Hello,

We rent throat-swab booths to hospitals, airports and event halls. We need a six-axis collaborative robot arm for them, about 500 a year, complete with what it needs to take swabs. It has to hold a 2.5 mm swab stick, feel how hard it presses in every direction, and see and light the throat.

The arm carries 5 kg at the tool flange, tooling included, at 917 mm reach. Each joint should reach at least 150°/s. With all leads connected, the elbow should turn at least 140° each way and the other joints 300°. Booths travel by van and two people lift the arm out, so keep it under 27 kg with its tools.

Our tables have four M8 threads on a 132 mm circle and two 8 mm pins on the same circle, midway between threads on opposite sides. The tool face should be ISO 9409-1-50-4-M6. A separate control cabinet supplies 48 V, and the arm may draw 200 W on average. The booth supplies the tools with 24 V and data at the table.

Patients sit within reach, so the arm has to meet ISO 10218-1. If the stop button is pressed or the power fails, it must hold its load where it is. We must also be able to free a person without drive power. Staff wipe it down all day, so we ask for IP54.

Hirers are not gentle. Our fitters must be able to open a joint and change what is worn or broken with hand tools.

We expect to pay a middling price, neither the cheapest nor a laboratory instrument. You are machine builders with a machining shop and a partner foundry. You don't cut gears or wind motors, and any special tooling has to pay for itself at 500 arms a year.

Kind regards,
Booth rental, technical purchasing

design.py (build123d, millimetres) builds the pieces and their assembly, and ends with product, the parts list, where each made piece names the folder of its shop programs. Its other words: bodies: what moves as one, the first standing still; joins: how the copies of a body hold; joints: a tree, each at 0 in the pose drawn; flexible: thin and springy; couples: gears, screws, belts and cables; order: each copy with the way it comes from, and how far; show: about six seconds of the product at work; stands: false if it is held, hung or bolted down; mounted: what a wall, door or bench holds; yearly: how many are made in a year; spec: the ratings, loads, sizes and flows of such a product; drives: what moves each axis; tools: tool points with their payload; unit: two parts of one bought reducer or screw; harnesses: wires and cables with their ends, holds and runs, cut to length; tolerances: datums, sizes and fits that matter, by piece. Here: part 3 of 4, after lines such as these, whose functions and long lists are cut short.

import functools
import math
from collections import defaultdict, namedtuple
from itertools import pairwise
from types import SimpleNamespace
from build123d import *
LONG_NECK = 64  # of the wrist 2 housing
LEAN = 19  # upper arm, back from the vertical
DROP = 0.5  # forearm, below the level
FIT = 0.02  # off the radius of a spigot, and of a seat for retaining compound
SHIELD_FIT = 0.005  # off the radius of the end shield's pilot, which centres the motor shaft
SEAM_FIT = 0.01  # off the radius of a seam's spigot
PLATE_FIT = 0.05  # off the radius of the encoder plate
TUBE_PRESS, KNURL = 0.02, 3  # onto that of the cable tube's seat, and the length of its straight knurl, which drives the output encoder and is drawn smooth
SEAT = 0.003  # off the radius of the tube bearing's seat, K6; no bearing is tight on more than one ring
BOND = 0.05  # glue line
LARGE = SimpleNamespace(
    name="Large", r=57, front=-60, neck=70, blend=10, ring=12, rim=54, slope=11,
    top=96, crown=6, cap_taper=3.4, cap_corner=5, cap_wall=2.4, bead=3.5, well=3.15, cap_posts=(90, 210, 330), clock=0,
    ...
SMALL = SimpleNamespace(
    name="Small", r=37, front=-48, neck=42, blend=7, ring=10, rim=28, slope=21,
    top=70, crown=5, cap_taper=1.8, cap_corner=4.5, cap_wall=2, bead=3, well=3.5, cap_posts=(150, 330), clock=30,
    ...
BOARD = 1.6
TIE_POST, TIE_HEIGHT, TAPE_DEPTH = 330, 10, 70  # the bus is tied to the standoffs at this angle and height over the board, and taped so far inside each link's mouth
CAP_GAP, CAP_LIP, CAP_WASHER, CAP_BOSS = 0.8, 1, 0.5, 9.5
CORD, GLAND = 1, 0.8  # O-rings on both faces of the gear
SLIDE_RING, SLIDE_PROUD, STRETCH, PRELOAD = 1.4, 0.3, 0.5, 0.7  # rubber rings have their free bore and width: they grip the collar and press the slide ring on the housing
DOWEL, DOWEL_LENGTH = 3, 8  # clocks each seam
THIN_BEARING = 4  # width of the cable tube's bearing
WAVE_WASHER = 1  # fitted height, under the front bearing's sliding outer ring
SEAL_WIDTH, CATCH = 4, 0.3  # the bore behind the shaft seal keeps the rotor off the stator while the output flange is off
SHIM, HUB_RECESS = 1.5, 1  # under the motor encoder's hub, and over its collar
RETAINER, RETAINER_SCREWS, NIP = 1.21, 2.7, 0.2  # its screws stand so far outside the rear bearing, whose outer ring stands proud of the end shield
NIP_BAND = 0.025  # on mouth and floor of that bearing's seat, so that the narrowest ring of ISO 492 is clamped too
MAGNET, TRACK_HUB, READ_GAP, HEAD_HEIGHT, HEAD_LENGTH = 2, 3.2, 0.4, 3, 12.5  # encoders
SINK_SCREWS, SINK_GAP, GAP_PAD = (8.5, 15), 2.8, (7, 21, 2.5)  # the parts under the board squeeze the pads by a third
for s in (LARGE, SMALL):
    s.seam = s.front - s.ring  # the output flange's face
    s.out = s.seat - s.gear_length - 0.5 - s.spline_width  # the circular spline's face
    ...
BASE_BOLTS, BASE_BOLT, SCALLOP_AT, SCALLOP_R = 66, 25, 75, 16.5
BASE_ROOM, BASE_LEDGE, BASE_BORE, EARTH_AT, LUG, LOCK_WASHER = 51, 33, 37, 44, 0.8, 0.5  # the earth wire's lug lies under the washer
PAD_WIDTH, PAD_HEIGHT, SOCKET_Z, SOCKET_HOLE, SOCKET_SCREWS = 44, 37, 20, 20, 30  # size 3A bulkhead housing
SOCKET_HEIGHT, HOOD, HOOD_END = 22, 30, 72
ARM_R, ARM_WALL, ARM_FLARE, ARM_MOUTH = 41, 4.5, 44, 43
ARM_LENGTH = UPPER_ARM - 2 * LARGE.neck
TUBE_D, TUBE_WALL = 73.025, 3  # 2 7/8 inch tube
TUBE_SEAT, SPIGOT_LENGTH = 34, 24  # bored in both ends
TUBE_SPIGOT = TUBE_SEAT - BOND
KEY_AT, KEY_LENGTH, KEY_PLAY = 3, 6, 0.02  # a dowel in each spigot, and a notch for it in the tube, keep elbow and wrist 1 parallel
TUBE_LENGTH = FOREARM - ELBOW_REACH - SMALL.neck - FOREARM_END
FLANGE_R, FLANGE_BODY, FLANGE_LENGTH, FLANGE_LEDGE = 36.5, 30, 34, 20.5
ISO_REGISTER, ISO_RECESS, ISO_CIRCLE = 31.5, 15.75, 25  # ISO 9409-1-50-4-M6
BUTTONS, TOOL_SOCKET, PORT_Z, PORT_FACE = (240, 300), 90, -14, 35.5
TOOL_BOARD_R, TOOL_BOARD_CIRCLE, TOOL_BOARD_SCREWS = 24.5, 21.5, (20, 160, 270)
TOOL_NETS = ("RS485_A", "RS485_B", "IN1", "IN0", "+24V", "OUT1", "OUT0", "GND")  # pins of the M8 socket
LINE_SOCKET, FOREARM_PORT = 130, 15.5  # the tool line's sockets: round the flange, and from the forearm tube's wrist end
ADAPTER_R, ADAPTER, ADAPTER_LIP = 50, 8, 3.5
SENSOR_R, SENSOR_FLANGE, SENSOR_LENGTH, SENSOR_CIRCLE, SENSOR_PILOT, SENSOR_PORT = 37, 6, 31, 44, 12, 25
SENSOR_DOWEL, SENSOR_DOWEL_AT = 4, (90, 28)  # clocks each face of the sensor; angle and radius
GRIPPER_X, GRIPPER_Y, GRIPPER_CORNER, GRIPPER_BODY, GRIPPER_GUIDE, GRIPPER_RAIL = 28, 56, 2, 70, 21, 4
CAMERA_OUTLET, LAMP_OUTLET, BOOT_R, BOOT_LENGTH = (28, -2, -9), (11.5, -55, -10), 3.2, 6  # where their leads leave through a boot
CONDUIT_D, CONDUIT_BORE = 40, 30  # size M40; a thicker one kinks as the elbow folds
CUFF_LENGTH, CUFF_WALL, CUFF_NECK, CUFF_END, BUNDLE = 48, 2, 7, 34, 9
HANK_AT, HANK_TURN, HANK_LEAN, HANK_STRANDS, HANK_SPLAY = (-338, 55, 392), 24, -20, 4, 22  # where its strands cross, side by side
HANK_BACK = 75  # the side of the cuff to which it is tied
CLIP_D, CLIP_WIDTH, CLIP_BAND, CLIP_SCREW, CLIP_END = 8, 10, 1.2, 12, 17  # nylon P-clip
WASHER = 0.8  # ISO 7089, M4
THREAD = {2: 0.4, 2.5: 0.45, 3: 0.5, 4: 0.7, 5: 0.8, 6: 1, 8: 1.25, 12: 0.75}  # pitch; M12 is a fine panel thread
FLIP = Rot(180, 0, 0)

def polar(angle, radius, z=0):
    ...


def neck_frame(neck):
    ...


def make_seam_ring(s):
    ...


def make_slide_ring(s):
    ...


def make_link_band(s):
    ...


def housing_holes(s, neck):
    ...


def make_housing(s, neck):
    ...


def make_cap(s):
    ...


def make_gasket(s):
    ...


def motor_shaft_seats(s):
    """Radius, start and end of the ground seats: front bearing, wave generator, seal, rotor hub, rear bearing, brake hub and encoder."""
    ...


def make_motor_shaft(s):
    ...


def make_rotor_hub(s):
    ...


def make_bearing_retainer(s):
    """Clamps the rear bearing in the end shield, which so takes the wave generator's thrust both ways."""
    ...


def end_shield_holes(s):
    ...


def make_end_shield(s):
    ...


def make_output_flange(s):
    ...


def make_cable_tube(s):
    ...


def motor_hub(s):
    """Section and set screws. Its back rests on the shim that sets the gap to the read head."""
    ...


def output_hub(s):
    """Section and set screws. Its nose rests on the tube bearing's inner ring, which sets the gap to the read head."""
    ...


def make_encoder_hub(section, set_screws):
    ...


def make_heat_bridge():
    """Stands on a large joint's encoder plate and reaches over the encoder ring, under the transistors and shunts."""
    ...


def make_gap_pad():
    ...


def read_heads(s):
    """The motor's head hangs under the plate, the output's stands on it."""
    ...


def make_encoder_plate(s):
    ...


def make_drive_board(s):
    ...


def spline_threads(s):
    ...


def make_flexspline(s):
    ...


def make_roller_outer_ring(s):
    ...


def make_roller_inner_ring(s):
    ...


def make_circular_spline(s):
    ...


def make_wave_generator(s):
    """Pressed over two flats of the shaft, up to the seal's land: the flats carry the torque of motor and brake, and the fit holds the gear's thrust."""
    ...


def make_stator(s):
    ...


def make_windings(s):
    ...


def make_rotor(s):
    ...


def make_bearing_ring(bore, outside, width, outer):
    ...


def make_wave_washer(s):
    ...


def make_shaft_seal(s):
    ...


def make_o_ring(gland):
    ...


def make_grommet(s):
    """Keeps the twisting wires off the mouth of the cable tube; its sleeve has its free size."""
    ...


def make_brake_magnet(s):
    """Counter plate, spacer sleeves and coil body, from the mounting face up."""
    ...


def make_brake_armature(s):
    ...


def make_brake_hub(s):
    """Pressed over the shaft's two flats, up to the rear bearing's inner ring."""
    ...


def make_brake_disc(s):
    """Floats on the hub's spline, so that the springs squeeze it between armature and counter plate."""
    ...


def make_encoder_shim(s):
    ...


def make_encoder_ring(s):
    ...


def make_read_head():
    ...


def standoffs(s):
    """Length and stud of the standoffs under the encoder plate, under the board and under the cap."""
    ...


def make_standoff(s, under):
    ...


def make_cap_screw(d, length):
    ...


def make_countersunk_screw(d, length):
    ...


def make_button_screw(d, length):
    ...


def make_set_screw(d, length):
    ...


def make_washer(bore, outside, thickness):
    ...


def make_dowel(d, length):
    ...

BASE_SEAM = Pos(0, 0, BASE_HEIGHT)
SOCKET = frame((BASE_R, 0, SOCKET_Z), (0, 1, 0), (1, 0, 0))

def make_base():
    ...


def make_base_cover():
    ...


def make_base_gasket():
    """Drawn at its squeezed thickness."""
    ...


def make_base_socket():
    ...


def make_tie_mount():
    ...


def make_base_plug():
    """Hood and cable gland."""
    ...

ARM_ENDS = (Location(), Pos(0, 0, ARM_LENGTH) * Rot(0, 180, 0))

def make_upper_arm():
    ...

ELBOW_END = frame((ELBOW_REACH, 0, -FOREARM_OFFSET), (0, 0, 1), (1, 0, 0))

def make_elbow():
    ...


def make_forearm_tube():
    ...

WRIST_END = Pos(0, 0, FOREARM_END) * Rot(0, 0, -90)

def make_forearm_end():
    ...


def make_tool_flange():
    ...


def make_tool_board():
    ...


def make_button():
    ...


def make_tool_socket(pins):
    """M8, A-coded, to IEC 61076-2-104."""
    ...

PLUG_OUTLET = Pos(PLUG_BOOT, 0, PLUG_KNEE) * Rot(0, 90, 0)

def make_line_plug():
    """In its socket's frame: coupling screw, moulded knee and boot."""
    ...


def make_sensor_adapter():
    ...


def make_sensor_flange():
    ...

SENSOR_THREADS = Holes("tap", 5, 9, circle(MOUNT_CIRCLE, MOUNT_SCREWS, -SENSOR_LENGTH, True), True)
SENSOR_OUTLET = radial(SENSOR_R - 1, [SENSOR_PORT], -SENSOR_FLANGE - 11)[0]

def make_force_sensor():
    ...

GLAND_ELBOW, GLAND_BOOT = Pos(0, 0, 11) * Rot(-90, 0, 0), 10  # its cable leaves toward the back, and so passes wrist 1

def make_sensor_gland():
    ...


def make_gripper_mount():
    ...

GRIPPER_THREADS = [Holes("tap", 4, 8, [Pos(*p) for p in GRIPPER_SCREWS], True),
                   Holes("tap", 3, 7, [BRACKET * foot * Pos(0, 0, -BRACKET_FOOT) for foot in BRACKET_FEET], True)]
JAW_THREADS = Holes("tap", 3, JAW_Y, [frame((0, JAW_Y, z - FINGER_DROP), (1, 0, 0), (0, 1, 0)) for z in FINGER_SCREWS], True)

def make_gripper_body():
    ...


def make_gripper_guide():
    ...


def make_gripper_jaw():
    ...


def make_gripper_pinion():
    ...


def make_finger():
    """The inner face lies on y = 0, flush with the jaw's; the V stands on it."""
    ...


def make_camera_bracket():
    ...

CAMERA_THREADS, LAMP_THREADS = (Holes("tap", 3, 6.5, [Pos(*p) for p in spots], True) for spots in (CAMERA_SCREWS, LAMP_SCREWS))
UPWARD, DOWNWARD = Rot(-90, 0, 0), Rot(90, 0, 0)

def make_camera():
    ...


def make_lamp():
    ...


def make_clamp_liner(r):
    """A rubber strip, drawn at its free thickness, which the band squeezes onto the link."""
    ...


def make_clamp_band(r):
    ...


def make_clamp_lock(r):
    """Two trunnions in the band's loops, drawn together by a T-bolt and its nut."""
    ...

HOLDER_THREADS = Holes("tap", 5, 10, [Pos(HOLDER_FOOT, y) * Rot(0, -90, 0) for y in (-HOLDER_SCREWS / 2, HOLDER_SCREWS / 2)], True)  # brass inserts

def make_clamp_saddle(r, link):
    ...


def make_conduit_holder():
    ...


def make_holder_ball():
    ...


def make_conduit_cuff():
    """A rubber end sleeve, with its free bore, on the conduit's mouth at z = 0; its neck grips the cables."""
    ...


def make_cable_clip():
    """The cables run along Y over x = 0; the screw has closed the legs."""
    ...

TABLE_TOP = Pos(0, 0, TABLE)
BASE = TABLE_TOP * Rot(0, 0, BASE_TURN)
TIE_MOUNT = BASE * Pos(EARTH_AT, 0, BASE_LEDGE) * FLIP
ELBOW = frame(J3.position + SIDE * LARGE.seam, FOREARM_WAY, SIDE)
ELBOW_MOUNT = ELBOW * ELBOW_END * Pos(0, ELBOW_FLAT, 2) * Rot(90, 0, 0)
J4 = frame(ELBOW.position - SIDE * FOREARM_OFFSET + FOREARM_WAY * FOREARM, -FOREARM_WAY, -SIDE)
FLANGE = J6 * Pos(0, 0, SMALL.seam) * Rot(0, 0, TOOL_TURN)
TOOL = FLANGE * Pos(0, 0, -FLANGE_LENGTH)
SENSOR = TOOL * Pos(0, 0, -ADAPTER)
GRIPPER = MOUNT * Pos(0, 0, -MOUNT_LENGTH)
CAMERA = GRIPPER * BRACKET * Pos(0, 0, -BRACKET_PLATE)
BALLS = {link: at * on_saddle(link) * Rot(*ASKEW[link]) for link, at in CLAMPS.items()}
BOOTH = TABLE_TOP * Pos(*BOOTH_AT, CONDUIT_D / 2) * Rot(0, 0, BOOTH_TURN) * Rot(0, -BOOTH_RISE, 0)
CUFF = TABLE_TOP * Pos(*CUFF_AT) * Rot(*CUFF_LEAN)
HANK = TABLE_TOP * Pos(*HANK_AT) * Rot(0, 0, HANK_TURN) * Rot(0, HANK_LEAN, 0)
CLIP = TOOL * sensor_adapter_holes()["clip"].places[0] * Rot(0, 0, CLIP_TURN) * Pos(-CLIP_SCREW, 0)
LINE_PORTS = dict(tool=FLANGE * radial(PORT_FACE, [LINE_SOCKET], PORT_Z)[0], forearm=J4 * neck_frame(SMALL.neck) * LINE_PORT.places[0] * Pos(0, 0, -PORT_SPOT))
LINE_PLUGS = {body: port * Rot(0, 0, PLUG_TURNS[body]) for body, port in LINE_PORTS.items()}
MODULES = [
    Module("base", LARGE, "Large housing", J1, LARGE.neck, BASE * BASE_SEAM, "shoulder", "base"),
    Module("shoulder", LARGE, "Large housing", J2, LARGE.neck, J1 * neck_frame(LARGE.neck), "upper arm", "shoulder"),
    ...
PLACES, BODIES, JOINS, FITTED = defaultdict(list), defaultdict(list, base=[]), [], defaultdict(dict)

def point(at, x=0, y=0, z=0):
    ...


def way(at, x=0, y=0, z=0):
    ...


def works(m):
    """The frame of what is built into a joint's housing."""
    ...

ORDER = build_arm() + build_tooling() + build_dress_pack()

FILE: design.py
# ---------------------------------------------------------------- wiring
# 48 V, 5 A (12 A for a second), the safety rail (48 V, 0.7 A) and CAN come from the cabinet through the base socket, and run from board to board
# through the hollow shafts. The cabinet fuses the bus at 6 A, slow, and the safety rail at 1 A, and each wrist's board what it passes on at 4 A:
# no wire or contact behind a fuse bears less.
# The cabinet's braking resistor cuts in at 52 V and stays on the arm's side of the contactor.
# The stop button opens both. Only the safety rail feeds the brake coils and permits the bridges to switch, and no motor can feed it:
# so the torque goes and the six brakes close whatever the controllers do. Each board does the same by itself if the bus passes 57 V.
# To free a person without drive power, a key at the cabinet or a 48 V battery feeds the safety rail alone; a button under each cap then lifts that brake.
# Each drive board makes 3.3 V, 0.2 A, and serves its motor (J3), brake (J4), motor encoder (J5) and output encoder (J6).
# Power and signals have their own plugs: J1 and J7 toward the neck, and J2 and J8, which pass the cable tube, toward the output.
# A wrist's J1 has two rows and its fused J2 one, so that neither takes the other's plug.
# At the joint's rated and peak torque a large motor's phases carry 7 and 16 A, a small one's 1.4 and 5 A; their plugs bear 20 and 6 A.
# Through a joint the bus's supply wires and its twisted CAN pair lie loose side by side, of a size that bears a full turn within the cable tube; elsewhere all are twisted.
# Upper arm and forearm are wired on the bench, while their ends are open, and have a plug pair at each fixed seam.
# The tool board makes 24 V, 0.6 A, for the M8 socket (J2) and reads the two buttons (J3, J4).
# Force sensor, gripper, lamp and camera (24 V, 1.2 A in all) are served by the booth through the conduit; the way is too long for USB, so the camera has one Ethernet pair.
# No cable outside can follow the wrist's full turns, so from the forearm to the tool flange their cores go on as the tool line, through the three cable tubes.
# Each unit's cable: its diameter, and its cores with their pins in the tool line's plugs, colours and amps. Data pairs are twisted; sensor and gripper share one.
RS485 = [("TOOL_A", 5, "green", 0.05), ("TOOL_B", 6, "yellow", 0.05)]
TOOL_CABLES = dict(sensor=(4, [("+24V_SENSOR", 1, "brown", 0.5), ("GND_SENSOR", 2, "blue", 0.5), *RS485]),
                   gripper=(4, [("+24V_GRIPPER", 3, "orange", 0.5), ("GND_GRIPPER", 4, "grey", 0.5), *RS485]),
                   camera=(3.5, [("+24V_CAMERA", 9, "red", 0.1), ("GND_CAMERA", 10, "black", 0.1), ("ETH_P", 11, "green", 0.02), ("ETH_N", 12, "white", 0.02)]),
                   lamp=(3, [("+24V_LAMP", 7, "pink", 0.1), ("GND_LAMP", 8, "violet", 0.1)]))
BUS_SIGNALS = (("+48V_SAFE", "orange", 0.7), ("CANH", "white", 0.05), ("CANL", "blue", 0.05))
ETHERNET = ("ETH_P", "ETH_N")  # a size thicker than the rest of the tool line, to match the link's 100 ohm
PAIRED = ("CANH", "CANL", "TOOL_A", "TOOL_B", *ETHERNET)  # inside the arm each data pair is twisted by itself from end to end, lay 15, with no jacket


def flex_wire(net, gauge, colour):
    return f"AWG{gauge} PTFE flex {'twisted pair ' if net in PAIRED else ''}{colour}"


def socket_on(board, ref, **more):
    return {"board": board[0], "ref": ref, **more}


def leads(copy, at, pitch):
    """Wires that leave a unit along the Z of at, in a row along its Y."""
    return {"on": copy, "by": "lead", "at": point(at), "out": way(at, z=1), "row": way(at, y=1), "pitch": pitch}


def loom(name, after, a, b, run, wires, cover="twisted", first=1):
    """A harness between two ends, pin to pin. run: free length and points; wires: net, size and colour, amps; first: the pin of b at which they start."""
    return {"name": name, "after": after, "ends": {"a": a, "b": b}, "runs": [{"via": ["a", *run, "b"], "cover": cover}],
            "wires": [[net, f"a.{k + 1}", f"b.{k + first}", *wire] for k, (net, *wire) in enumerate(wires)]}


def over_board(m, name):
    return [point(works(m), x, y, m.s.board_z + BOARD + z) for x, y, z in m.s.bus[name]]


def arch(m, start, ref):
    """Over the board from the place start down into a plug."""
    s, (x, y, _) = m.s, m.s.plugs[ref]
    high = s.board_z + BOARD + 13
    return [point(works(m), start.X, start.Y, high - 9), point(works(m), (start.X + x) / 2, (start.Y + y) / 2, high)]


def channel(m, name, ref, z, aside=0):
    """From the height z up through the notches of plate and board, to a plug."""
    s = m.s
    at = (polar(s.ways[name], (s.notch + s.room) / 2 - 0.5) * Pos(0, aside)).position
    return [point(works(m), at.X, at.Y, z), point(works(m), at.X, at.Y, s.board_z - 2), *(over_board(m, ref) if ref in s.bus else arch(m, at, ref))]


def joint_looms(m):
    s, fitted, outward = m.s, FITTED[m.name], Rot(0, 90, 0)
    board, coil = fitted["drive board"], s.shield[1] + s.brake_length - 3
    phases = [(net, f"AWG{s.gauge} PTFE {colour}", s.amps) for net, colour in zip("UVW", ("red", "white", "black"))]
    yield loom(m.name + " motor", board[0], leads(fitted["motor windings"][0], works(m) * polar(s.ways["motor"], s.lead, s.stack[1] + s.winding), s.lead_pitch),
               socket_on(board, "J3", fitted_in_place=True), [s.leads["J3"], *channel(m, "motor", "J3", coil)], phases, first=s.phase_pin)
    yield loom(m.name + " brake", board[0], leads(fitted["brake magnet"][0], works(m) * polar(s.ways["brake"], s.brake, coil) * outward, 1),
               socket_on(board, "J4"), [s.leads["J4"], *channel(m, "brake", "J4", coil + 8)], [("+48V_SAFE", "AWG28 PTFE red", 0.15), ("BRAKE", "AWG28 PTFE blue", 0.15)])
    for name, ref, copy, head, aside in zip(("motor", "output"), ("J5", "J6"), fitted["heads"], read_heads(s), (-1.5, 1.5)):
        pins = zip(("+3V3", "GND", "SCK", "MISO", "MOSI", "CS_" + name.upper()), ("red", "black", "white", "green", "yellow", "blue"))
        yield loom(f"{m.name} {name} encoder", board[0], leads(copy, works(m) * head * Pos(HEAD_LENGTH, 1.5, BOARD / 2) * outward, 0.8),
                   socket_on(board, ref, keyed="labelled, and cut to reach its own socket"), [s.leads[ref], *channel(m, "encoder", ref, head.position.Z + 6, aside)],
                   [(net, f"AWG30 PTFE {colour}", 0.03) for net, colour in pins])


# One side of a bus harness: its power and signal ends, the tie that takes the twist off them, the runs from the tie to each, the way from the tie onward, and its 48 V net.
Side = namedtuple("Side", "ends tie tails onward rail", defaults=["+48V"])


def bus_plugs(board, refs, **more):
    return [socket_on(board, ref, keyed="labelled; like bus sockets carry the same nets, so a swap does no harm", **more) for ref in refs]


def neck_side(m, **after):
    """Tied to a standoff under the encoder plate, through the open neck."""
    s, fitted, refs = m.s, FITTED[m.name], ("J1", "J7")
    tie = works(m) * polar(TIE_POST, s.post_circle, s.plate_z - 6) * Pos(0, s.fine + 2.6)
    notch = lambda aside: [point(works(m) * polar(s.ways["bus"], s.post_circle + 1, z), y=aside) for z in (s.plate_z + s.plate, s.board_z)]
    return Side(bus_plugs(fitted["drive board"], refs, **after), {"tie": fitted["plate posts"][TIE_POST], "at": point(tie), "along": way(tie, z=1), **after},
                [[s.leads[ref], *notch(aside), *over_board(m, ref)] for ref, aside in zip(refs, (1.5, -1.5))], [point(m.at, s.room - 3, s.neck_way, s.shield[1] - 2)])


def shaft_side(m, **after):
    """Tied aslant to a standoff under the cap."""
    s, fitted, refs = m.s, FITTED[m.name], ("J2", "J8")
    tie = works(m) * polar(TIE_POST, s.post_circle - s.fine - 2.3, s.board_z + BOARD + TIE_HEIGHT)
    return Side(bus_plugs(fitted["drive board"], refs, **after), {"tie": fitted["cap posts"][TIE_POST], "at": point(tie), "along": way(tie, y=1, z=1), **after},
                [[s.leads[ref], *over_board(m, ref)] for ref in refs], [*over_board(m, "tube")[::-1], *(point(m.at, 0, s.lane, z) for z in (s.board_z - 4, 0, s.hub_end))], s.onward)


def pair_plug(m, half, mates):
    """The joint's or the link's half of the plug pair that lies across a neck, and its tail. It is mated with the seam a hand's breadth open."""
    length, *points = m.s.pair[half]
    end = {"body": m.case, "by": m.s.pair["by"], "at": point(m.at, *m.s.pair["at"]), "out": way(m.at, y=1 if half == "link" else -1), "row": way(m.at, z=1),
           "mates": mates, "after": "@upper arm link" if m.name == "shoulder" else f"@{m.name} joint"}
    return end, [length, *(point(m.at, *p) for p in points)]


def link_side(m, tie, *held, onward=()):
    end, tail = pair_plug(m, "link", f"{m.name} tail.b")
    return Side([end], tie, [[*held, *tail]], onward)


def bus_loom(name, after, a, b, run, gauge, amps, cover=None, brakes=True, **holds):
    """run: free length and points between the two ties, or to the plug of a side that has none. The wires are fine-stranded, for torsion."""
    ends, runs, pins = {}, [{"via": ["a", run[0], *a.onward, *run[1:], *b.onward[::-1], "b"], "cover": cover}], []
    for key, side in (("a", a), ("b", b)):
        names = [key + kind for kind in ("_power", "_signals")[:len(side.ends)]] if side.tie else [key]
        ends.update(zip(names, side.ends))
        holds.update({key: side.tie} if side.tie else {})
        runs += [{"via": [key, *tail, end], "cover": "twisted"} for end, tail in zip(names, side.tails)]
        pins.append([f"{names[0]}.{k}" for k in (1, 2)] + [f"{names[-1]}.{k + 2 * (len(names) == 1)}" for k in (1, 2, 3)])
    rail = a.rail if a.rail == b.rail else f"{a.rail}>{b.rail}"
    wires = [(net, flex_wire(net, gauge, colour), amps) for net, colour in ((rail, "red"), ("GND", "black"))]
    wires += [(net, flex_wire(net, 26, colour), load) for net, colour, load in BUS_SIGNALS]
    return {"name": name, "after": after, "ends": ends, "holds": holds, "runs": runs,
            "wires": [[net, start, end, *wire] for (net, *wire), start, end in zip(wires, *pins) if brakes or net != "+48V_SAFE"]}


def joint_tail(m, mates):
    end, run = pair_plug(m, "joint", mates)
    return bus_loom(m.name + " tail", FITTED[m.name]["drive board"][0], neck_side(m), Side([end], None, [], []), run, 20, 4, "twisted")

def bus_looms():
    m1, m2, m3, m4, m5, m6 = MODULES
    bench = lambda m: FITTED[m.name]["drive board"][0]
    tape = lambda on, m, bore: {"by": "tape", "on": on, "at": point(m.at, m.neck + TAPE_DEPTH, 0, bore - 2), "along": way(m.at, x=1), "after": on}
    insert, earth = BASE * SOCKET * Pos(0, 0, -4) * Rot(180, 0, 90), BASE * polar(90, EARTH_AT, BASE_LEDGE)
    lug = {"on": "Earth screw-1", "by": "ring M4", "at": point(earth), "out": way(earth, y=-1), "row": way(earth, z=-1)}
    base = Side([leads("Base socket-1", insert, 2.5)], {"tie": "Tie mount-2", "at": point(TIE_MOUNT, z=6), "along": way(BASE, x=1)}, [[33]],
                [point(BASE, 22, 0, SOCKET_Z + 2), point(BASE, 4, 0, SOCKET_Z + 8)])
    post, over = FLANGE * polar(TOOL_BOARD_SCREWS[0], TOOL_BOARD_CIRCLE - 4.6, 9.5 - FLANGE_LEDGE), lambda x, y, z: point(FLANGE, x, y, z - FLANGE_LEDGE)
    tool = Side(bus_plugs(["Tool board-1"], ("J1", "J7")), {"tie": FITTED["flange"]["post"], "at": point(post), "along": way(post, y=1, z=1)},
                [[29, over(19, -4, 7), over(15, -11, 5.5)], [28, over(18, -2, 9), over(12, -3, 14)]], [over(8, 15, 12), over(0, 10, 9), over(0, 1, 13)])
    forearm = link_side(m4, {"tie": "Tie mount-1", "at": point(ELBOW_MOUNT, z=6), "along": way(ELBOW, x=1)}, 215, "tube", onward=[point(ELBOW, 12, -4, -32)])
    return [
        bus_loom("base to joint 1", "Earth screw-1", base, shaft_side(m1, after="@foot"), [285], 20, 5),
        loom("earth", "Earth screw-1", leads("Base socket-1", insert * Pos(5, 0), 0), lug, [95, point(BASE, 42, 4, SOCKET_Z - 3), point(BASE, 30, 28, BASE_LEDGE - 6)],
             [("PE", "1.5 mm2 green-yellow", 0)], None),
        bus_loom("joint 1 to 2", bench(m1), neck_side(m1), shaft_side(m2, after="@shoulder joint"), [275], 20, 4.5),
        joint_tail(m2, "upper arm.a_power"), joint_tail(m3, "upper arm.b_power"), joint_tail(m4, "forearm.a_power"),
        bus_loom("upper arm", "Upper arm-1", *(link_side(m, tape("Upper arm-1", m, ARM_R - ARM_WALL)) for m in (m2, m3)), [ARM_LENGTH - 2 * TAPE_DEPTH + 2], 20, 4, "twisted"),
        bus_loom("forearm", "Tie mount-1", forearm, shaft_side(m3, after="@forearm link"), [330], 20, 4, tube=tape("Forearm tube-1", m4, TUBE_D / 2 - TUBE_WALL)),
        bus_loom("joint 5 to 4", bench(m5), neck_side(m5), shaft_side(m4, after="@wrist 2 joint"), [235], 24, 3.5),
        bus_loom("joint 6 to 5", bench(m6), neck_side(m6), shaft_side(m5, after="@wrist 3 joint"), [212], 24, 2),
        bus_loom("tool to joint 6", FITTED["flange"]["post"], tool, shaft_side(m6, after="@flange"), [220], 24, 0.4, brakes=False),
    ]


def flange_looms():
    ports = [("J3", "Flange button-1", BUTTONS[0], ("TEACH", "GND"), 29, [(-13, -15, 10), (-17, -8, 13)]),
             ("J4", "Flange button-2", BUTTONS[1], ("RECORD", "GND"), 38, [(8, -17, 10), (-1, -12, 12), (-8, -7, 13)]),
             ("J2", "Tool socket-1", TOOL_SOCKET, TOOL_NETS, 30, [(-4, 19, 9), (-10, 13, 13)])]
    colours = ("white", "brown", "green", "yellow", "grey", "pink", "blue", "red")
    for ref, copy, angle, nets, length, points in ports:
        rear = polar(angle, PORT_FACE - 9, PORT_Z) * Rot(0, -90, 0)
        yield loom(copy.lower().replace("-", " "), "Tool socket-1", leads(copy, FLANGE * rear, 0.8), socket_on(["Tool board-1"], ref, keyed="labelled"),
                   [length, *(point(FLANGE, x, y, z - FLANGE_LEDGE) for x, y, z in points)],
                   [(net, f"AWG28 PTFE {colour}", 0.6 if net == "+24V" else 0.1) for net, colour in zip(nets, colours)])


def tool_line():
    """Soldered to the flange's socket on the bench, drawn through each wrist joint, and tied under its cap.
    The forearm's socket is soldered on last, and wound backward before it is screwed in."""
    s, post, over = SMALL, SMALL.cap_posts[0], SMALL.board_z + BOARD
    rear = {body: port * Pos(0, 0, -9) * FLIP for body, port in LINE_PORTS.items()}
    via, ahead, holds = ["flange"], [point(FLANGE * polar(LINE_SOCKET, 8, PORT_Z + 3))], {}
    for m, length in zip(MODULES[:2:-1], (195, 300, 310)):
        at, notch = works(m), polar(s.ways["bus"] + 5, s.post_circle + 2)
        tie = at * polar(post, s.post_circle - s.fine - 2.5, over + TIE_HEIGHT)
        holds[m.name] = {"tie": FITTED[m.name]["cap posts"][post], "at": point(tie), "along": way(tie, y=1, z=1), "after": "@flange"}
        via += [length, *ahead, *(point(m.at, 0, -s.lane, z) for z in (s.hub_end, 0, over + 6)), point(at, -10, -6, over + 19), point(at, -21, 0, over + 19), m.name]
        ahead = [point(at, -8, 22, over + 10), point(at, 14, 18, over + 18), point(at, 28, 1, over + 13), *(point(at * notch, z=z) for z in (s.board_z, s.plate_z)), point(m.at, s.neck - 4, 2, 8)]
    via += [170, *ahead, point(J4, s.neck + 18, 2, 6), "forearm"]
    cores = sorted({core for _, cable in TOOL_CABLES.values() for core in cable}, key=lambda core: core[1])
    return {"name": "tool line", "after": "Tool socket-1", "holds": holds, "runs": [via],
            "ends": {"flange": leads("Line socket-1", rear["tool"], 0.4), "forearm": {**leads("Line socket-2", rear["forearm"], 0.4), "by": "solder"}},
            "wires": [[net, f"forearm.{pin}", f"flange.{pin}", flex_wire(net, 26 if net in ETHERNET else 28, colour), amps] for net, pin, colour, amps in cores]}


def line_plug(body):
    outlet, number = LINE_PLUGS[body] * PLUG_OUTLET, list(LINE_PLUGS).index(body) + 1
    return {"on": f"Line socket-{number}", "drawn": f"Line plug-{number}", "by": "M8 12", "at": point(outlet), "out": way(outlet, z=1)}


def tool_cable(name, end):
    """From the tool line's plug to the booth, or to the unit."""
    d, cores = TOOL_CABLES[name]
    return {"kind": f"{len(cores)}x0.14 robot cable", "d": d, "from": "plug", "to": end,
            "cores": [[net, str(pin), str(pin), colour, amps] for net, pin, colour, amps in cores]}


def grip(copy, at):
    return {"by": copy, "at": point(at), "along": way(at, z=1)}


def robot_cable():
    hood, spot = BASE * SOCKET * Pos(0, 0, HOOD_END), functools.partial(point, TABLE_TOP)
    return {"name": "robot cable", "ends": {"plug": {"on": "Base socket-1", "drawn": "Base plug-1", "by": "heavy-duty", "at": point(hood), "out": way(hood, z=1), "amps": 16},
                                            "cabinet": {"by": "open", "at": spot(400, 200, 5), "out": [-0.73, -0.68, 0]}},
            "runs": [["plug", 306, spot(230, 65, 12), spot(320, 128, 6), "cabinet"]], "cables": [{"kind": "hybrid robot cable", "d": 9, "from": "plug", "to": "cabinet", "amps": 5}]}


def dress_pack():
    """The conduit with the booth's four cables. Their spare length hangs from the cuff in a tied figure of eight, and they end in the forearm's socket."""
    spot, on_hank = functools.partial(point, TABLE_TOP), functools.partial(point, HANK)
    holds = {link: grip(f"{link} holder ball-1", at) for link, at in BALLS.items()}
    holds.update(mouth=grip("Conduit cuff-1", CUFF * Pos(0, 0, -CUFF_LENGTH / 2)), cuff=grip("Conduit cuff-1", CUFF * Pos(0, 0, CUFF_END / 2)))
    turn, tail = CUFF * polar(HANK_BACK - 90, CUFF_NECK + BUNDLE / 2, CUFF_END - 14), CUFF * polar(HANK_BACK, (CONDUIT_D + BUNDLE) / 2 + CUFF_WALL, -CUFF_LENGTH / 4)
    holds.update(turn={"tie": "Conduit cuff-1", "at": point(turn), "along": way(turn, y=1, z=1)}, tail={"tie": "Conduit cuff-1", "at": point(tail), "along": way(tail, z=1)})
    for k in range(HANK_STRANDS):
        aside = k - (HANK_STRANDS - 1) / 2
        waist = HANK * Pos(aside * BUNDLE, 0) * Rot(-HANK_SPLAY * (-1) ** k, 6 * aside, 0)
        holds[f"strand {k + 1}"] = {"at": point(waist), "along": way(waist, z=1)}
    eye = lambda x: [140, on_hank(x, -18, -33), on_hank(x, 0, -54), on_hank(x, 18, -33)]
    # The conduit is cut for the whole ranges of base, shoulder and elbow: its slack lies in a loop behind the base and another behind the elbow
    table = [2340, spot(390, 380, 35), spot(355, 535, 55), spot(280, 670, 85), spot(155, 750, 130), spot(10, 725, 180), spot(-85, 605, 205), spot(-100, 450, 195),
             spot(-50, 300, 165), spot(40, 165, 120), spot(120, 35, 60), spot(125, -110, 0), spot(110, -255, 35), spot(135, -275, 180)]
    elbow = [1260, spot(190, -105, 365), spot(265, -5, 425), spot(350, 110, 495), spot(355, 240, 580), spot(230, 310, 640), spot(70, 250, 660), spot(-50, 135, 650)]
    return {
        "name": "dress pack", "holds": holds, "cables": [tool_cable(name, "booth") for name in TOOL_CABLES],
        "ends": {"booth": {"by": "open", "at": point(BOOTH), "out": way(BOOTH, x=1)}, "plug": line_plug("forearm")},
        "runs": [{"via": ["booth", *table, "Arm", *elbow, "Forearm", 285, spot(-215, -15, 630), spot(-305, 0, 595), "mouth"], "cover": f"conduit {CONDUIT_BORE}"},
                 ["mouth", (CUFF_LENGTH + CUFF_END) / 2, "cuff"], ["strand 1", *eye(-6), "strand 2"], ["strand 3", *eye(6), "strand 4"],
                 *[{"via": via, "cover": "white ties"} for via in (
                     ["cuff", 100, on_hank(-15, 18, 42), "strand 1"],
                     ["strand 2", 122, on_hank(-6, -18, 50), on_hank(-5, -14, 76), "turn", 104, on_hank(0, 30, 80), on_hank(4, 22, 48), "strand 3"],
                     ["strand 4", 135, on_hank(17, -6, 32), on_hank(15, 16, 72), "tail", 190, spot(-315, 62, 545), spot(-255, 60, 560), spot(-215, 38, 552), "plug"])]],
    }


def tool_leads():
    """From the flange's socket through the clip to the four units."""
    near = lambda angle, r, z: point(TOOL * polar(angle, r, z))
    boot = UPWARD * Pos(0, 0, BOOT_LENGTH)
    # Each unit's outlet, and the length and way of its cable from the clip.
    units = {"sensor": ("Force sensor gland-1", SENSOR * SENSOR_OUTLET * GLAND_ELBOW * Pos(0, 0, GLAND_BOOT), 56, near(65, 57, -22)),
             "gripper": ("Gripper body-1", GRIPPER * Pos(GRIPPER_X / 2, 18, -14) * Rot(0, 90, 0), 112, near(35, 58, -50)),
             "camera": ("Camera-1", CAMERA * Pos(CAMERA_OUTLET) * boot, 107, near(25, 58, -36)),
             "lamp": ("Lamp-1", CAMERA * Pos(LAMP_OUTLET) * boot, 152, near(35, 50, -48), near(12, 26, -75))}
    return {"name": "tool leads", "ends": {"plug": line_plug("tool"), **{name: leads(copy, at, 0) for name, (copy, at, *_) in units.items()}},
            "holds": {"clip": grip("Cable clip-1", CLIP * Pos(0, 0, CLIP_D / 2 + CLIP_BAND) * UPWARD)},
            "runs": [["plug", 30, "clip"], *[["clip", *run, name] for name, (_, _, *run) in units.items()]], "cables": [tool_cable(name, name) for name in units]}


HARNESSES = [*(harness for m in MODULES for harness in joint_looms(m)), *bus_looms(), *flange_looms(), tool_line(), tool_leads(), robot_cable(), dress_pack()]


# ---------------------------------------------------------------- what is made and what is bought
def made(name, material, finish, **more):
    return {name: {"folder": name.lower().replace(" ", "_").replace("-", "_"), "material": material, "finish": finish, **more}}


def bought(what, material, finish, grams, *patterns, **more):
    threads = [{"male": False, "d": h.d, "pitch": THREAD[h.d], "from": point(p), "to": point(p, z=-h.depth)} for h in patterns for p in h.places]
    return {"bought": what, "material": material, "finish": finish, "grams": grams, **({"threads": threads} if threads else {}), **more}


def stud(d, length):
    return {"male": True, "d": d, "pitch": THREAD[d], "from": [0, 0, 0], "to": [0, 0, -length]}


def coupling(male, end):
    """The M8 x 1 thread of a circular connector."""
    return {"male": male, "d": 8, "pitch": 1, "from": [0, 0, 3], "to": [0, 0, end]}


CAST, BAR = "aluminium A356", "aluminium 6061-T6"  # the foundry treats the castings to T6; the gear screws go 3 d into them, and hold even as cast
GREY, BLUE = "#9a9fa4", "#2a74b0"
# A joint is rated as its gear is, for full life at 2000 rpm. The gears bear mean torques of 140 and 14 N m, and the motors give 153 and 17 N m through them.
LARGE.units = dict(
    gear=("strain wave reducer, high-torque hat unit 25 with crossed roller bearing, 100 to 1, 87 N m, peak 204 N m, input bore 32 H6 with two flats", (150, 520, 350, 190, 110)),
    motor=("frameless torque motor 85 x 18, bore 51, 48 V, 1.9 N m, 3100 rpm", (228, 195, 156)),
    brake=("thin spring-applied brake 2 N m, 48 V 7 W, splined hub, bore 28 with two flats", (190, 42, 18, 30)),
    bearing=("sealed thin section bearing 6806-2RS, 30 x 42 x 7", 24), tube=("thin section bearing 6704, 20 x 27 x 4", 6), track=14, shim=7.5, rated=87, peak=200, speed=180)
SMALL.units = dict(
    gear=("strain wave reducer, high-torque hat unit 14 with crossed roller bearing, 100 to 1, 10 N m, peak 36 N m, input bore 19 H6 with two flats", (38, 160, 70, 42, 22)),
    motor=("frameless torque motor 50 x 8, bore 26, 48 V, 0.25 N m, 5000 rpm", (40, 43, 32)),
    brake=("thin spring-applied brake 0.3 N m, 48 V 4 W, splined hub, bore 16 with two flats", (60, 16, 6, 13)),
    bearing=("sealed thin section bearing 6803-2RS, 17 x 26 x 5", 8), tube=("thin section bearing 6701, 12 x 18 x 4", 3), track=8, shim=2.1, rated=10, peak=36, speed=225)


def joint_pieces(s):
    (gear, g), (motor, m), (brake, b), n = s.units["gear"], s.units["motor"], s.units["brake"], s.name
    return {
        **made(f"{n} cap", "ABS", f"{BLUE} plastic"),
        **made(f"{n} cap gasket", "foam", "black rubber"),  # closed-cell EPDM
        **made(f"{n} seam ring", "rubber EPDM", f"{BLUE} rubber"),
        **made(f"{n} link band", "rubber EPDM", f"{GREY} rubber"),
        **made(f"{n} slide ring", "PTFE", "white plastic"),
        **made(f"{n} motor shaft", "stainless steel 420", "ground steel"),
        **made(f"{n} cable tube", "stainless steel 304", "stainless steel"),
        **made(f"{n} output flange", "aluminium 7075-T6", "aluminium"),
        **made(f"{n} rotor hub", "aluminium 7075-T6", "aluminium"),
        **made(f"{n} end shield", BAR, "aluminium"),
        **made(f"{n} bearing retainer", "stainless steel 304", "stainless steel"),
        **made(f"{n} encoder plate", BAR, "aluminium"),
        **made(f"{n} motor encoder hub", BAR, "aluminium"),
        **made(f"{n} output encoder hub", BAR, "aluminium"),
        **made(f"{n} drive board", "FR4", "green"),
        f"{n} flexspline": bought(gear, "alloy steel", "bright steel", g[0]),
        f"{n} roller bearing outer ring": bought(gear, "bearing steel", "grey steel", g[1]),
        f"{n} roller bearing inner ring": bought(gear, "bearing steel", "bright steel", g[2], spline_threads(s)),
        f"{n} circular spline": bought(gear, "ductile iron", "grey steel", g[3]),
        f"{n} wave generator": bought(gear, "bearing steel", "bright steel", g[4]),
        f"{n} motor stator": bought(motor, "laminated silicon steel", "steel", m[0]),
        f"{n} motor windings": bought(motor, "copper, potted", "copper", m[1]),
        f"{n} motor rotor": bought(motor, "steel ring with neodymium magnets", "nickel", m[2]),
        f"{n} brake magnet": bought(brake, "mild steel S235", "zinc steel", b[0]),
        f"{n} brake armature": bought(brake, "mild steel S235", "grey steel", b[1]),
        f"{n} brake disc": bought(brake, "steel with friction linings", "blackened steel", b[2]),
        f"{n} brake hub": bought(brake, "steel C45", "bright steel", b[3]),
        **{f"{n} {name} bearing {side} ring": bought(s.units[key][0], "bearing steel", "ground steel", round(share * s.units[key][1], 1))
           for name, key in (("motor", "bearing"), ("tube", "tube")) for side, share in (("inner", 0.33), ("outer", 0.67))},
        f"{n} wave washer": bought(f"wave spring washer for a {2 * s.bearing} mm bearing, free height {2 * WAVE_WASHER}", "spring steel", "blackened steel", 0.5),
        f"{n} shaft seal": bought(f"rotary shaft seal {2 * s.land:g} x {2 * (s.land + s.seal):g} x {SEAL_WIDTH}, NBR", "rubber NBR", "black rubber", 2),
        f"{n} encoder shim": bought(f"shim ring DIN 988 {2 * s.brake_seat} x {2 * s.shim} x {SHIM}, picked from 1 to 2 in steps of 0.1", "steel", "bright steel", s.units["shim"]),
        **{f"{n} {name} O-ring": {"bought": f"ORING {2 * (gland - CORD):g}x{CORD}", "material": "rubber NBR"} for name, gland in zip(("gear", "output"), s.glands)},
        f"{n} grommet": bought(f"sleeve grommet for a {2 * s.tube_bore:g} mm bore", "rubber NBR", "black rubber", 0.3),
        f"{n} cap washer": bought(f"self-retaining nylon sealing washer M{s.fine} x {2 * s.fine:g} x {CAP_WASHER}", "PA6", "white plastic", 0.02),
        f"{n} encoder ring": bought(f"absolute magnetic encoder ring {2 * s.track[1]:g}, axial track", "stainless steel 430", "blackened steel", s.units["track"]),
        **{f"{n} {under} standoff": bought(f"male-female hexagon standoff M{s.fine} x {length} + {end}, brass", "brass", "brass", round(length * s.fine / 14, 1),
                                           threads=[stud(s.fine, end), {**stud(s.fine, 0), "male": False, "from": [0, 0, length], "to": [0, 0, length - 7]}])
           for under, (length, end) in standoffs(s).items()},
    }


def fit(r, z, size, on=Rot(0, 0, 90), **more):
    """The band of a round face, on its size as drawn."""
    return {"at": point(on, -r, 0, z), "size": size, **more}


def level(r, z, within=0.05):
    """The band of a flat face's distance from the first datum."""
    return {"at": [0, -r, z], "place": within}


def pattern(holes, position):
    return [{"at": point(place, z=-holes.depth / 2), "position": position} for place in holes.places]


def drawing(*features, seat=None):
    """seat: radius and height of the face on which the piece seats; it and the first feature are the datums."""
    return {"general": "ISO 2768-mK", "features": list(features), **({"datums": [level(*seat)["at"], features[0]["at"]]} if seat else {})}


def collar_fit(s, at=Location()):
    return fit(s.pilot, s.ring / 2, "H8", at)


def spigot_fit(s, at=Location(), size="h7"):
    return fit(s.pilot - SEAM_FIT, s.ring / 2, size, at)


def joint_tolerances(s, necks):
    """The wave generator has no coupling. It takes seven eighths of its place from the front bearing, whose seat is fine-bored with the circular spline's pilot,
    and one eighth from the rear bearing: so it runs within 0.02 of the gear's axis. necks: those of the housings, by name."""
    threads = housing_holes(s, s.neck)
    housing = [fit(s.gear, s.seat - 5, "H6"), fit(s.stator, s.shield[0] - 2, "H6", position=0.02), fit(s.stator - s.shrink, sum(s.stack) / 2, "H6", position=0.03),
               fit(s.land + s.seal, s.seat + SEAL_WIDTH - 1, "H8", position=0.05), fit(s.land + CATCH, s.bulkhead - 1, "H7", position=0.02),
               fit(s.room, s.plate_z + 2, "H8", position=0.05), level(s.r - 0.7, s.front), *pattern(threads["gear"], 0.15), *pattern(threads["shield"], 0.15)]
    seats = [fit(r, (a + b) / 2, "js5", position=0.01, ra=0.4) for r, a, b in motor_shaft_seats(s)]
    track, magnet = fit(s.track[0] - FIT, -MAGNET / 2, "h7"), (s.track[1] - 2, -MAGNET)
    pieces = {
        "end shield": drawing(fit(s.stator - SHIELD_FIT, s.shield[0] - 1.5, "h6"), fit(s.bearing, s.rear - 2, "H6", position=0.025, ra=0.8),
                              level(s.bearing + 1, s.shoulder + NIP, NIP_BAND), level(s.bearing - 0.7, s.rear, NIP_BAND),
                              *pattern(end_shield_holes(s)["screws"], 0.15), seat=(s.stator + 1.5, s.shield[0])),
        "output flange": drawing(fit(s.spline - FIT / 2, s.out + 1, "JS6"), fit(s.bearing, s.nose + 2, "H6", position=0.015, ra=0.8), fit(s.tube, s.hub_end + 2, "H6", position=0.03),
                                 spigot_fit(s, Pos(0, 0, s.seam)), level(s.pilot - 1.5, s.seam), level(s.bearing - 1, s.tube_stop), seat=(s.spline - 0.6, s.out)),
        "motor shaft": drawing(*seats, level(s.wave - 0.5, s.out), seat=(s.journal + 0.4, s.shoulder)),
        "rotor hub": drawing(fit(s.middle, sum(s.stack) / 2, "H6"), fit(s.rotor_bore - BOND, sum(s.stack) / 2, "h7")),
        "cable tube": drawing(fit(s.tube + TUBE_PRESS, s.hub_end + 1, "h6"), fit(s.tube, s.tube_z + 1, "h6"), fit(s.tube_tail - FIT / 2, s.out_track, "h7")),
        "encoder plate": drawing(fit(s.room - PLATE_FIT, s.plate_z + 2, "h8"), fit(s.tube_bearing - SEAT, s.tube_z + 2, "JS6", position=0.03), level(s.tube_bearing - 0.4, s.tube_z),
                                 seat=(s.tube_bearing + 2, s.plate_z + s.plate)),
        "motor encoder hub": drawing(fit(s.tail, -1, "H7"), track),
        "output encoder hub": drawing(fit(s.tube_tail, -1, "H7"), track, level(s.tube + 0.5, s.out_track - s.tube_z - THIN_BEARING), seat=magnet),
        "slide ring": drawing(fit(s.r + SLIDE_PROUD, SLIDE_RING / 2, "js12"), level(s.collar + 1, SLIDE_RING), seat=(s.collar + 1, 0)),
    }
    return {**{name: drawing(*housing, collar_fit(s, neck_frame(neck)), seat=(s.gear - 0.7, s.seat)) for name, neck in necks.items()},
            **{f"{s.name} {name}": bands for name, bands in pieces.items()}}


def link_tolerances():
    glued = SPIGOT_LENGTH / 2
    return {
        "Base": drawing(collar_fit(LARGE, BASE_SEAM)),
        "Upper arm": drawing(*(spigot_fit(LARGE, end, "h8") for end in ARM_ENDS)),
        "Elbow": drawing(collar_fit(LARGE), fit(TUBE_SPIGOT, glued, "h8", ELBOW_END)),
        "Forearm tube": drawing(*(fit(TUBE_SEAT, z, "H9") for z in (glued, TUBE_LENGTH - glued))),
        "Forearm end": drawing(spigot_fit(SMALL), fit(TUBE_SPIGOT, glued, "h8", WRIST_END)),
        "Tool flange": drawing(collar_fit(SMALL), fit(ISO_RECESS, 2 - FLANGE_LENGTH, "H7"), fit(ISO_REGISTER - FIT, 2 - FLANGE_LENGTH, [0, 2 * FIT])),  # within h8
        "Sensor adapter": drawing(fit(ISO_REGISTER + FIT, 1, "H7"), fit(SENSOR_PILOT - FIT, -ADAPTER - 1, "h7")),
        "Gripper mount": drawing(fit(SENSOR_PILOT - FIT, 1, "h7")),
    }


def placed(name, piece):
    return [place * piece for place in PLACES[name]]


if __name__ == "__main__":
    assembly = Compound(children=[
        *placed("Base", make_base()),  # Base
        *placed("Base cover", make_base_cover()),  # Base cover
        *placed("Base gasket", make_base_gasket()),  # Base gasket
        *placed("Base socket", make_base_socket()),  # Base socket
        *placed("Tie mount", make_tie_mount()),  # Tie mount
        *placed("Base plug", make_base_plug()),  # Base plug
        *placed("Large housing", make_housing(LARGE, LARGE.neck)),  # Large housing
        *placed("Small housing", make_housing(SMALL, SMALL.neck)),  # Small housing
        *placed("Long-neck housing", make_housing(SMALL, LONG_NECK)),  # Long-neck housing
        *placed("Upper arm", make_upper_arm()),  # Upper arm
        *placed("Elbow", make_elbow()),  # Elbow
        *placed("Forearm tube", make_forearm_tube()),  # Forearm tube
        *placed("Forearm end", make_forearm_end()),  # Forearm end
        *placed("Large cap", make_cap(LARGE)),  # Large cap
        *placed("Large cap gasket", make_gasket(LARGE)),  # Large cap gasket
        *placed("Large seam ring", make_seam_ring(LARGE)),  # Large seam ring
        *placed("Large slide ring", make_slide_ring(LARGE)),  # Large slide ring
        *placed("Large link band", make_link_band(LARGE)),  # Large link band
        *placed("Large motor shaft", make_motor_shaft(LARGE)),  # Large motor shaft
        *placed("Large rotor hub", make_rotor_hub(LARGE)),  # Large rotor hub
        *placed("Large end shield", make_end_shield(LARGE)),  # Large end shield
        *placed("Large bearing retainer", make_bearing_retainer(LARGE)),  # Large bearing retainer
        *placed("Large output flange", make_output_flange(LARGE)),  # Large output flange
        *placed("Large cable tube", make_cable_tube(LARGE)),  # Large cable tube
        *placed("Large motor encoder hub", make_encoder_hub(*motor_hub(LARGE))),  # Large motor encoder hub
        *placed("Large output encoder hub", make_encoder_hub(*output_hub(LARGE))),  # Large output encoder hub
        *placed("Large encoder plate", make_encoder_plate(LARGE)),  # Large encoder plate
        *placed("Large drive board", make_drive_board(LARGE)),  # Large drive board
        *placed("Large flexspline", make_flexspline(LARGE)),  # Large flexspline
        *placed("Large roller bearing outer ring", make_roller_outer_ring(LARGE)),  # Large roller bearing outer ring
        *placed("Large roller bearing inner ring", make_roller_inner_ring(LARGE)),  # Large roller bearing inner ring
        *placed("Large circular spline", make_circular_spline(LARGE)),  # Large circular spline
        *placed("Large wave generator", make_wave_generator(LARGE)),  # Large wave generator
        *placed("Large motor stator", make_stator(LARGE)),  # Large motor stator
        *placed("Large motor windings", make_windings(LARGE)),  # Large motor windings
        *placed("Large motor rotor", make_rotor(LARGE)),  # Large motor rotor
        *placed("Large wave washer", make_wave_washer(LARGE)),  # Large wave washer
        *placed("Large brake magnet", make_brake_magnet(LARGE)),  # Large brake magnet
        *placed("Large brake armature", make_brake_armature(LARGE)),  # Large brake armature
        *placed("Large brake disc", make_brake_disc(LARGE)),  # Large brake disc
        *placed("Large brake hub", make_brake_hub(LARGE)),  # Large brake hub
        *placed("Large encoder ring", make_encoder_ring(LARGE)),  # Large encoder ring
        *placed("Large motor bearing inner ring", make_bearing_ring(LARGE.journal, LARGE.bearing, LARGE.bearing_width, False)),  # Large motor bearing inner ring
        *placed("Large tube bearing inner ring", make_bearing_ring(LARGE.tube, LARGE.tube_bearing, THIN_BEARING, False)),  # Large tube bearing inner ring
        *placed("Large motor bearing outer ring", make_bearing_ring(LARGE.journal, LARGE.bearing, LARGE.bearing_width, True)),  # Large motor bearing outer ring
        *placed("Large tube bearing outer ring", make_bearing_ring(LARGE.tube, LARGE.tube_bearing, THIN_BEARING, True)),  # Large tube bearing outer ring
        *placed("Large shaft seal", make_shaft_seal(LARGE)),  # Large shaft seal
        *placed("Large encoder shim", make_encoder_shim(LARGE)),  # Large encoder shim
        *placed("Large gear O-ring", make_o_ring(LARGE.glands[0])),  # Large gear O-ring
        *placed("Large output O-ring", make_o_ring(LARGE.glands[1])),  # Large output O-ring
        *placed("Large grommet", make_grommet(LARGE)),  # Large grommet
        *placed("Large cap washer", make_washer(LARGE.fine, 2 * LARGE.fine, CAP_WASHER)),  # Large cap washer
        *placed("Large plate standoff", make_standoff(LARGE, "plate")),  # Large plate standoff
        *placed("Large board standoff", make_standoff(LARGE, "board")),  # Large board standoff
        *placed("Large cap standoff", make_standoff(LARGE, "cap")),  # Large cap standoff
        *placed("Small cap", make_cap(SMALL)),  # Small cap
        *placed("Small cap gasket", make_gasket(SMALL)),  # Small cap gasket
        *placed("Small seam ring", make_seam_ring(SMALL)),  # Small seam ring
        *placed("Small slide ring", make_slide_ring(SMALL)),  # Small slide ring
        *placed("Small link band", make_link_band(SMALL)),  # Small link band
        *placed("Small motor shaft", make_motor_shaft(SMALL)),  # Small motor shaft
        *placed("Small rotor hub", make_rotor_hub(SMALL)),  # Small rotor hub
        *placed("Small end shield", make_end_shield(SMALL)),  # Small end shield
        *placed("Small bearing retainer", make_bearing_retainer(SMALL)),  # Small bearing retainer
        *placed("Small output flange", make_output_flange(SMALL)),  # Small output flange
        *placed("Small cable tube", make_cable_tube(SMALL)),  # Small cable tube
        *placed("Small motor encoder hub", make_encoder_hub(*motor_hub(SMALL))),  # Small motor encoder hub
        *placed("Small output encoder hub", make_encoder_hub(*output_hub(SMALL))),  # Small output encoder hub
        *placed("Small encoder plate", make_encoder_plate(SMALL)),  # Small encoder plate
        *placed("Small drive board", make_drive_board(SMALL)),  # Small drive board
        *placed("Small flexspline", make_flexspline(SMALL)),  # Small flexspline
        *placed("Small roller bearing outer ring", make_roller_outer_ring(SMALL)),  # Small roller bearing outer ring
        *placed("Small roller bearing inner ring", make_roller_inner_ring(SMALL)),  # Small roller bearing inner ring
        *placed("Small circular spline", make_circular_spline(SMALL)),  # Small circular spline
        *placed("Small wave generator", make_wave_generator(SMALL)),  # Small wave generator
        *placed("Small motor stator", make_stator(SMALL)),  # Small motor stator
        *placed("Small motor windings", make_windings(SMALL)),  # Small motor windings
        *placed("Small motor rotor", make_rotor(SMALL)),  # Small motor rotor
        *placed("Small wave washer", make_wave_washer(SMALL)),  # Small wave washer
        *placed("Small brake magnet", make_brake_magnet(SMALL)),  # Small brake magnet
        *placed("Small brake armature", make_brake_armature(SMALL)),  # Small brake armature
        *placed("Small brake disc", make_brake_disc(SMALL)),  # Small brake disc
        *placed("Small brake hub", make_brake_hub(SMALL)),  # Small brake hub
        *placed("Small encoder ring", make_encoder_ring(SMALL)),  # Small encoder ring
        *placed("Small motor bearing inner ring", make_bearing_ring(SMALL.journal, SMALL.bearing, SMALL.bearing_width, False)),  # Small motor bearing inner ring
        *placed("Small tube bearing inner ring", make_bearing_ring(SMALL.tube, SMALL.tube_bearing, THIN_BEARING, False)),  # Small tube bearing inner ring
        *placed("Small motor bearing outer ring", make_bearing_ring(SMALL.journal, SMALL.bearing, SMALL.bearing_width, True)),  # Small motor bearing outer ring
        *placed("Small tube bearing outer ring", make_bearing_ring(SMALL.tube, SMALL.tube_bearing, THIN_BEARING, True)),  # Small tube bearing outer ring
        *placed("Small shaft seal", make_shaft_seal(SMALL)),  # Small shaft seal
        *placed("Small encoder shim", make_encoder_shim(SMALL)),  # Small encoder shim
        *placed("Small gear O-ring", make_o_ring(SMALL.glands[0])),  # Small gear O-ring
        *placed("Small output O-ring", make_o_ring(SMALL.glands[1])),  # Small output O-ring
        *placed("Small grommet", make_grommet(SMALL)),  # Small grommet
        *placed("Small cap washer", make_washer(SMALL.fine, 2 * SMALL.fine, CAP_WASHER)),  # Small cap washer
        *placed("Small plate standoff", make_standoff(SMALL, "plate")),  # Small plate standoff
        *placed("Small board standoff", make_standoff(SMALL, "board")),  # Small board standoff
        *placed("Small cap standoff", make_standoff(SMALL, "cap")),  # Small cap standoff
        *placed("Encoder read head", make_read_head()),  # Encoder read head
        *placed("Heat bridge", make_heat_bridge()),  # Heat bridge
        *placed("Thermal pad", make_gap_pad()),  # Thermal pad
        *placed("Flange button", make_button()),  # Flange button
        *placed("Force sensor flange", make_sensor_flange()),  # Force sensor flange
        *placed("Force sensor gland", make_sensor_gland()),  # Force sensor gland
        *placed("Tool flange", make_tool_flange()),  # Tool flange
        *placed("Tool board", make_tool_board()),  # Tool board
        *placed("Tool socket", make_tool_socket(8)),  # Tool socket
        *placed("Line socket", make_tool_socket(12)),  # Line socket
        *placed("Line plug", make_line_plug()),  # Line plug
        *placed("Sensor adapter", make_sensor_adapter()),  # Sensor adapter
        *placed("Force sensor", make_force_sensor()),  # Force sensor
        *placed("Gripper mount", make_gripper_mount()),  # Gripper mount
        *placed("Gripper body", make_gripper_body()),  # Gripper body
        *placed("Gripper guide", make_gripper_guide()),  # Gripper guide
        *placed("Gripper jaw", make_gripper_jaw()),  # Gripper jaw
        *placed("Gripper pinion", make_gripper_pinion()),  # Gripper pinion
        *placed("Finger", make_finger()),  # Finger
        *placed("Camera bracket", make_camera_bracket()),  # Camera bracket
        *placed("Camera", make_camera()),  # Camera
        *placed("Lamp", make_lamp()),  # Lamp

        *placed("Arm clamp liner", make_clamp_liner(ARM_R)),  # Arm clamp liner
        *placed("Arm clamp band", make_clamp_band(ARM_R)),  # Arm clamp band
        *placed("Arm clamp lock", make_clamp_lock(ARM_R)),  # Arm clamp lock
        *placed("Arm clamp saddle", make_clamp_saddle(ARM_R, "Arm")),  # Arm clamp saddle
        *placed("Arm conduit holder", make_conduit_holder()),  # Arm conduit holder
        *placed("Arm holder ball", make_holder_ball()),  # Arm holder ball
        *placed("Forearm clamp liner", make_clamp_liner(TUBE_D / 2)),  # Forearm clamp liner
        *placed("Forearm clamp band", make_clamp_band(TUBE_D / 2)),  # Forearm clamp band
        *placed("Forearm clamp lock", make_clamp_lock(TUBE_D / 2)),  # Forearm clamp lock
        *placed("Forearm clamp saddle", make_clamp_saddle(TUBE_D / 2, "Forearm")),  # Forearm clamp saddle
        *placed("Forearm conduit holder", make_conduit_holder()),  # Forearm conduit holder
        *placed("Forearm holder ball", make_holder_ball()),  # Forearm holder ball
        *placed("Conduit cuff", make_conduit_cuff()),  # Conduit cuff
        *placed("Cable clip", make_cable_clip()),  # Cable clip
        *placed("Clip washer", make_washer(4.3, 9, WASHER)),  # Clip washer
        *placed("Screw M2x5", make_cap_screw(2, 5)),  # Screw M2x5
        *placed("Screw M2.5x6", make_cap_screw(2.5, 6)),  # Screw M2.5x6
        *placed("Screw M2.5x10", make_cap_screw(2.5, 10)),  # Screw M2.5x10
        *placed("Screw M2.5x12", make_cap_screw(2.5, 12)),  # Screw M2.5x12
        *placed("Screw M3x8", make_cap_screw(3, 8)),  # Screw M3x8
        *placed("Screw M3x10", make_cap_screw(3, 10)),  # Screw M3x10
        *placed("Screw M3x12", make_cap_screw(3, 12)),  # Screw M3x12
        *placed("Screw M3x14", make_cap_screw(3, 14)),  # Screw M3x14
        *placed("Screw M3x18", make_cap_screw(3, 18)),  # Screw M3x18
        *placed("Screw M3x25", make_cap_screw(3, 25)),  # Screw M3x25
        *placed("Screw M4x10", make_cap_screw(4, 10)),  # Screw M4x10
        *placed("Screw M4x20", make_cap_screw(4, 20)),  # Screw M4x20
        *placed("Screw M4x25", make_cap_screw(4, 25)),  # Screw M4x25
        *placed("Screw M4x35", make_cap_screw(4, 35)),  # Screw M4x35
        *placed("Screw M5x10", make_cap_screw(5, 10)),  # Screw M5x10
        *placed("Screw M5x16", make_cap_screw(5, 16)),  # Screw M5x16
        *placed("Cap screw M3x8", make_cap_screw(3, 8)),  # Cap screw M3x8
        *placed("Cap screw M2.5x8", make_cap_screw(2.5, 8)),  # Cap screw M2.5x8
        *placed("Seam screw M4x10", make_countersunk_screw(4, 10)),  # Seam screw M4x10
        *placed("Seam screw M3x8", make_countersunk_screw(3, 8)),  # Seam screw M3x8
        *placed("Cover screw", make_button_screw(3, 8)),  # Cover screw
        *placed("Retainer screw", make_button_screw(2.5, 5)),  # Retainer screw
        *placed("Set screw M2x2", make_set_screw(2, 2)),  # Set screw M2x2
        *placed("Set screw M2x3", make_set_screw(2, 3)),  # Set screw M2x3
        *placed("Bracket screw", make_button_screw(3, 12)),  # Bracket screw
        *placed("Block screw", make_button_screw(3, 16)),  # Block screw
        *placed("Adapter screw with thread lock", make_button_screw(6, 12)),  # Adapter screw with thread lock
        *placed("Earth screw", make_cap_screw(4, 8)),  # Earth screw
        *placed("Earth washer", make_washer(4.3, 8, LOCK_WASHER)),  # Earth washer
        *placed("Base bolt", make_cap_screw(8, BASE_BOLT)),  # Base bolt
        *placed("Seam dowel", make_dowel(DOWEL, DOWEL_LENGTH)),  # Seam dowel
        *placed("Flange dowel", make_dowel(6, 12)),  # Flange dowel
        *placed("Sensor dowel", make_dowel(SENSOR_DOWEL, DOWEL_LENGTH)),  # Sensor dowel
        *placed("Tube dowel", make_dowel(DOWEL, KEY_LENGTH)),  # Tube dowel
    ])

CONNECTOR_SET = "connector set size 3A, bulkhead housing with gasket and leads, and latched hood, 5 poles and earth, 16 A"
SENSOR_UNIT = "six-axis force and torque sensor, 200 N, 8 N m, 24 V"
GRIPPER_UNIT = "slim electric parallel gripper, rack and pinion, servo motor with encoder, 24 V, stroke 26, 50 N"
HOLDER_KIT = {"clamp liner": ("rubber EPDM", "black rubber", 38), "conduit holder": ("PA6", "black plastic", 82, HOLDER_THREADS), "holder ball": ("PA6", "black plastic", 13),
              **{f"clamp {name}": ("stainless steel", "stainless steel", grams) for name, grams in (("band", 22), ("lock", 55), ("saddle", 40))}}
BRIGHT = {"finish": "zinc steel"}  # screws whose heads show
TABLE_BOLTS = [f"Base bolt-{k}" for k in (1, 2, 3, 4)]
ELBOW_BEND = 90 + LEAN + DROP
product = {
    "name": "Six-axis collaborative robot arm with swab gripper",
    "yearly": 500,
    "pieces": {
        **{k: v for name in ("Base", "Large housing", "Small housing", "Long-neck housing", "Upper arm", "Elbow") for k, v in made(name, CAST, f"{GREY} paint").items()},
        **made("Forearm tube", BAR, f"{GREY} paint"),
        **made("Forearm end", BAR, f"{GREY} paint"),
        **made("Base cover", "aluminium 5052-H32", "aluminium"),
        **made("Tool flange", BAR, "black"),
        **made("Tool board", "FR4", "green"),
        **made("Sensor adapter", BAR, "aluminium"),
        **made("Gripper mount", BAR, "aluminium"),
        **made("Camera bracket", BAR, "aluminium"),
        **made("Finger", BAR, "aluminium"),
        **made("Heat bridge", BAR, "aluminium"),
        **joint_pieces(LARGE),
        **joint_pieces(SMALL),
        "Encoder read head": bought("absolute magnetic encoder read head, 19 bit, SPI, 3.3 V", "FR4", "green", 1.5),
        "Thermal pad": bought("self-adhesive thermal pad {} x {} x {}, very soft, insulating, 3 W/m K".format(*GAP_PAD), "silicone", "grey rubber", 1.2),
        "Base socket": bought(CONNECTOR_SET, "zinc", "grey paint", 45),
        "Base plug": bought(CONNECTOR_SET, "zinc", "grey paint", 70),
        "Tie mount": bought("self-adhesive cable tie mount 12.5 x 12.5", "PA6", "white plastic", 0.4),
        "Base gasket": bought("die-cut gasket ring 117 x 103 x 1 with four 3.4 mm holes, closed-cell EPDM foam", "foam", "black rubber", 0.4),
        "Flange button": bought("short sealed panel push button 12 mm, momentary, with leads", "stainless steel", "stainless steel", 6, threads=[stud(12, 9)]),
        "Tool socket": bought("circular connector M8 A, 8 pins, panel, front mount, with leads, 30 V, 1.5 A", "brass, nickel plated", "nickel", 6, threads=[stud(12, 9)]),
        "Line socket": bought("circular connector M8 A, 12 pins, panel, front mount, solder cups, 30 V, 1 A", "brass, nickel plated", "nickel", 6, threads=[stud(12, 9), coupling(False, -4)]),
        "Line plug": bought("circular connector M8 A, 12 pins, angled plug, potted onto its leads, 30 V, 1 A", "TPU", "black plastic", 7, threads=[coupling(True, -3.5)]),
        "Force sensor flange": bought(SENSOR_UNIT, "aluminium", "aluminium", 110),
        "Force sensor": bought(SENSOR_UNIT, "aluminium", "#1596b4 paint", 210, SENSOR_THREADS),
        "Force sensor gland": bought(SENSOR_UNIT, "brass, nickel plated", "nickel", 8),
        "Gripper body": bought(GRIPPER_UNIT, "aluminium", "#8b9096 paint", 290, *GRIPPER_THREADS),
        "Gripper guide": bought(GRIPPER_UNIT, "aluminium", "black", 85),
        "Gripper jaw": bought(GRIPPER_UNIT, "stainless steel", "stainless steel", 22, JAW_THREADS),
        "Gripper pinion": bought(GRIPPER_UNIT, "stainless steel", "stainless steel", 2),
        "Camera": bought("miniature camera with lens, single-pair Ethernet, 24 V 2 W", "aluminium", "black plastic", 55, CAMERA_THREADS),
        "Lamp": bought("LED spot lamp 24 V 1 W", "aluminium", "black plastic", 20, LAMP_THREADS),
        **{f"{link} {name}": bought(f"conduit holder kit with T-bolt band clamp for a {d} mm link", *kind, **({"flexible": True} if name == "clamp band" else {}))
           for link, d in (("Arm", 82), ("Forearm", 73)) for name, kind in HOLDER_KIT.items()},
        "Conduit cuff": bought(f"end sleeve for a {CONDUIT_D} mm corrugated conduit", "rubber EPDM", "black rubber", 32),
        "Cable clip": bought("nylon P-clip 8 mm, 10 wide, M4, black", "PA6", "black plastic", 0.75, flexible=True),
        "Clip washer": {"bought": "ISO7089 4"},
        **{name: {"bought": "ISO4762 " + name.split()[-1], **(BRIGHT if name.startswith(("Cap screw", "Screw M3x8", "Screw M5x16")) else {})}
           for name in PLACES if name.startswith(("Screw", "Cap screw"))},
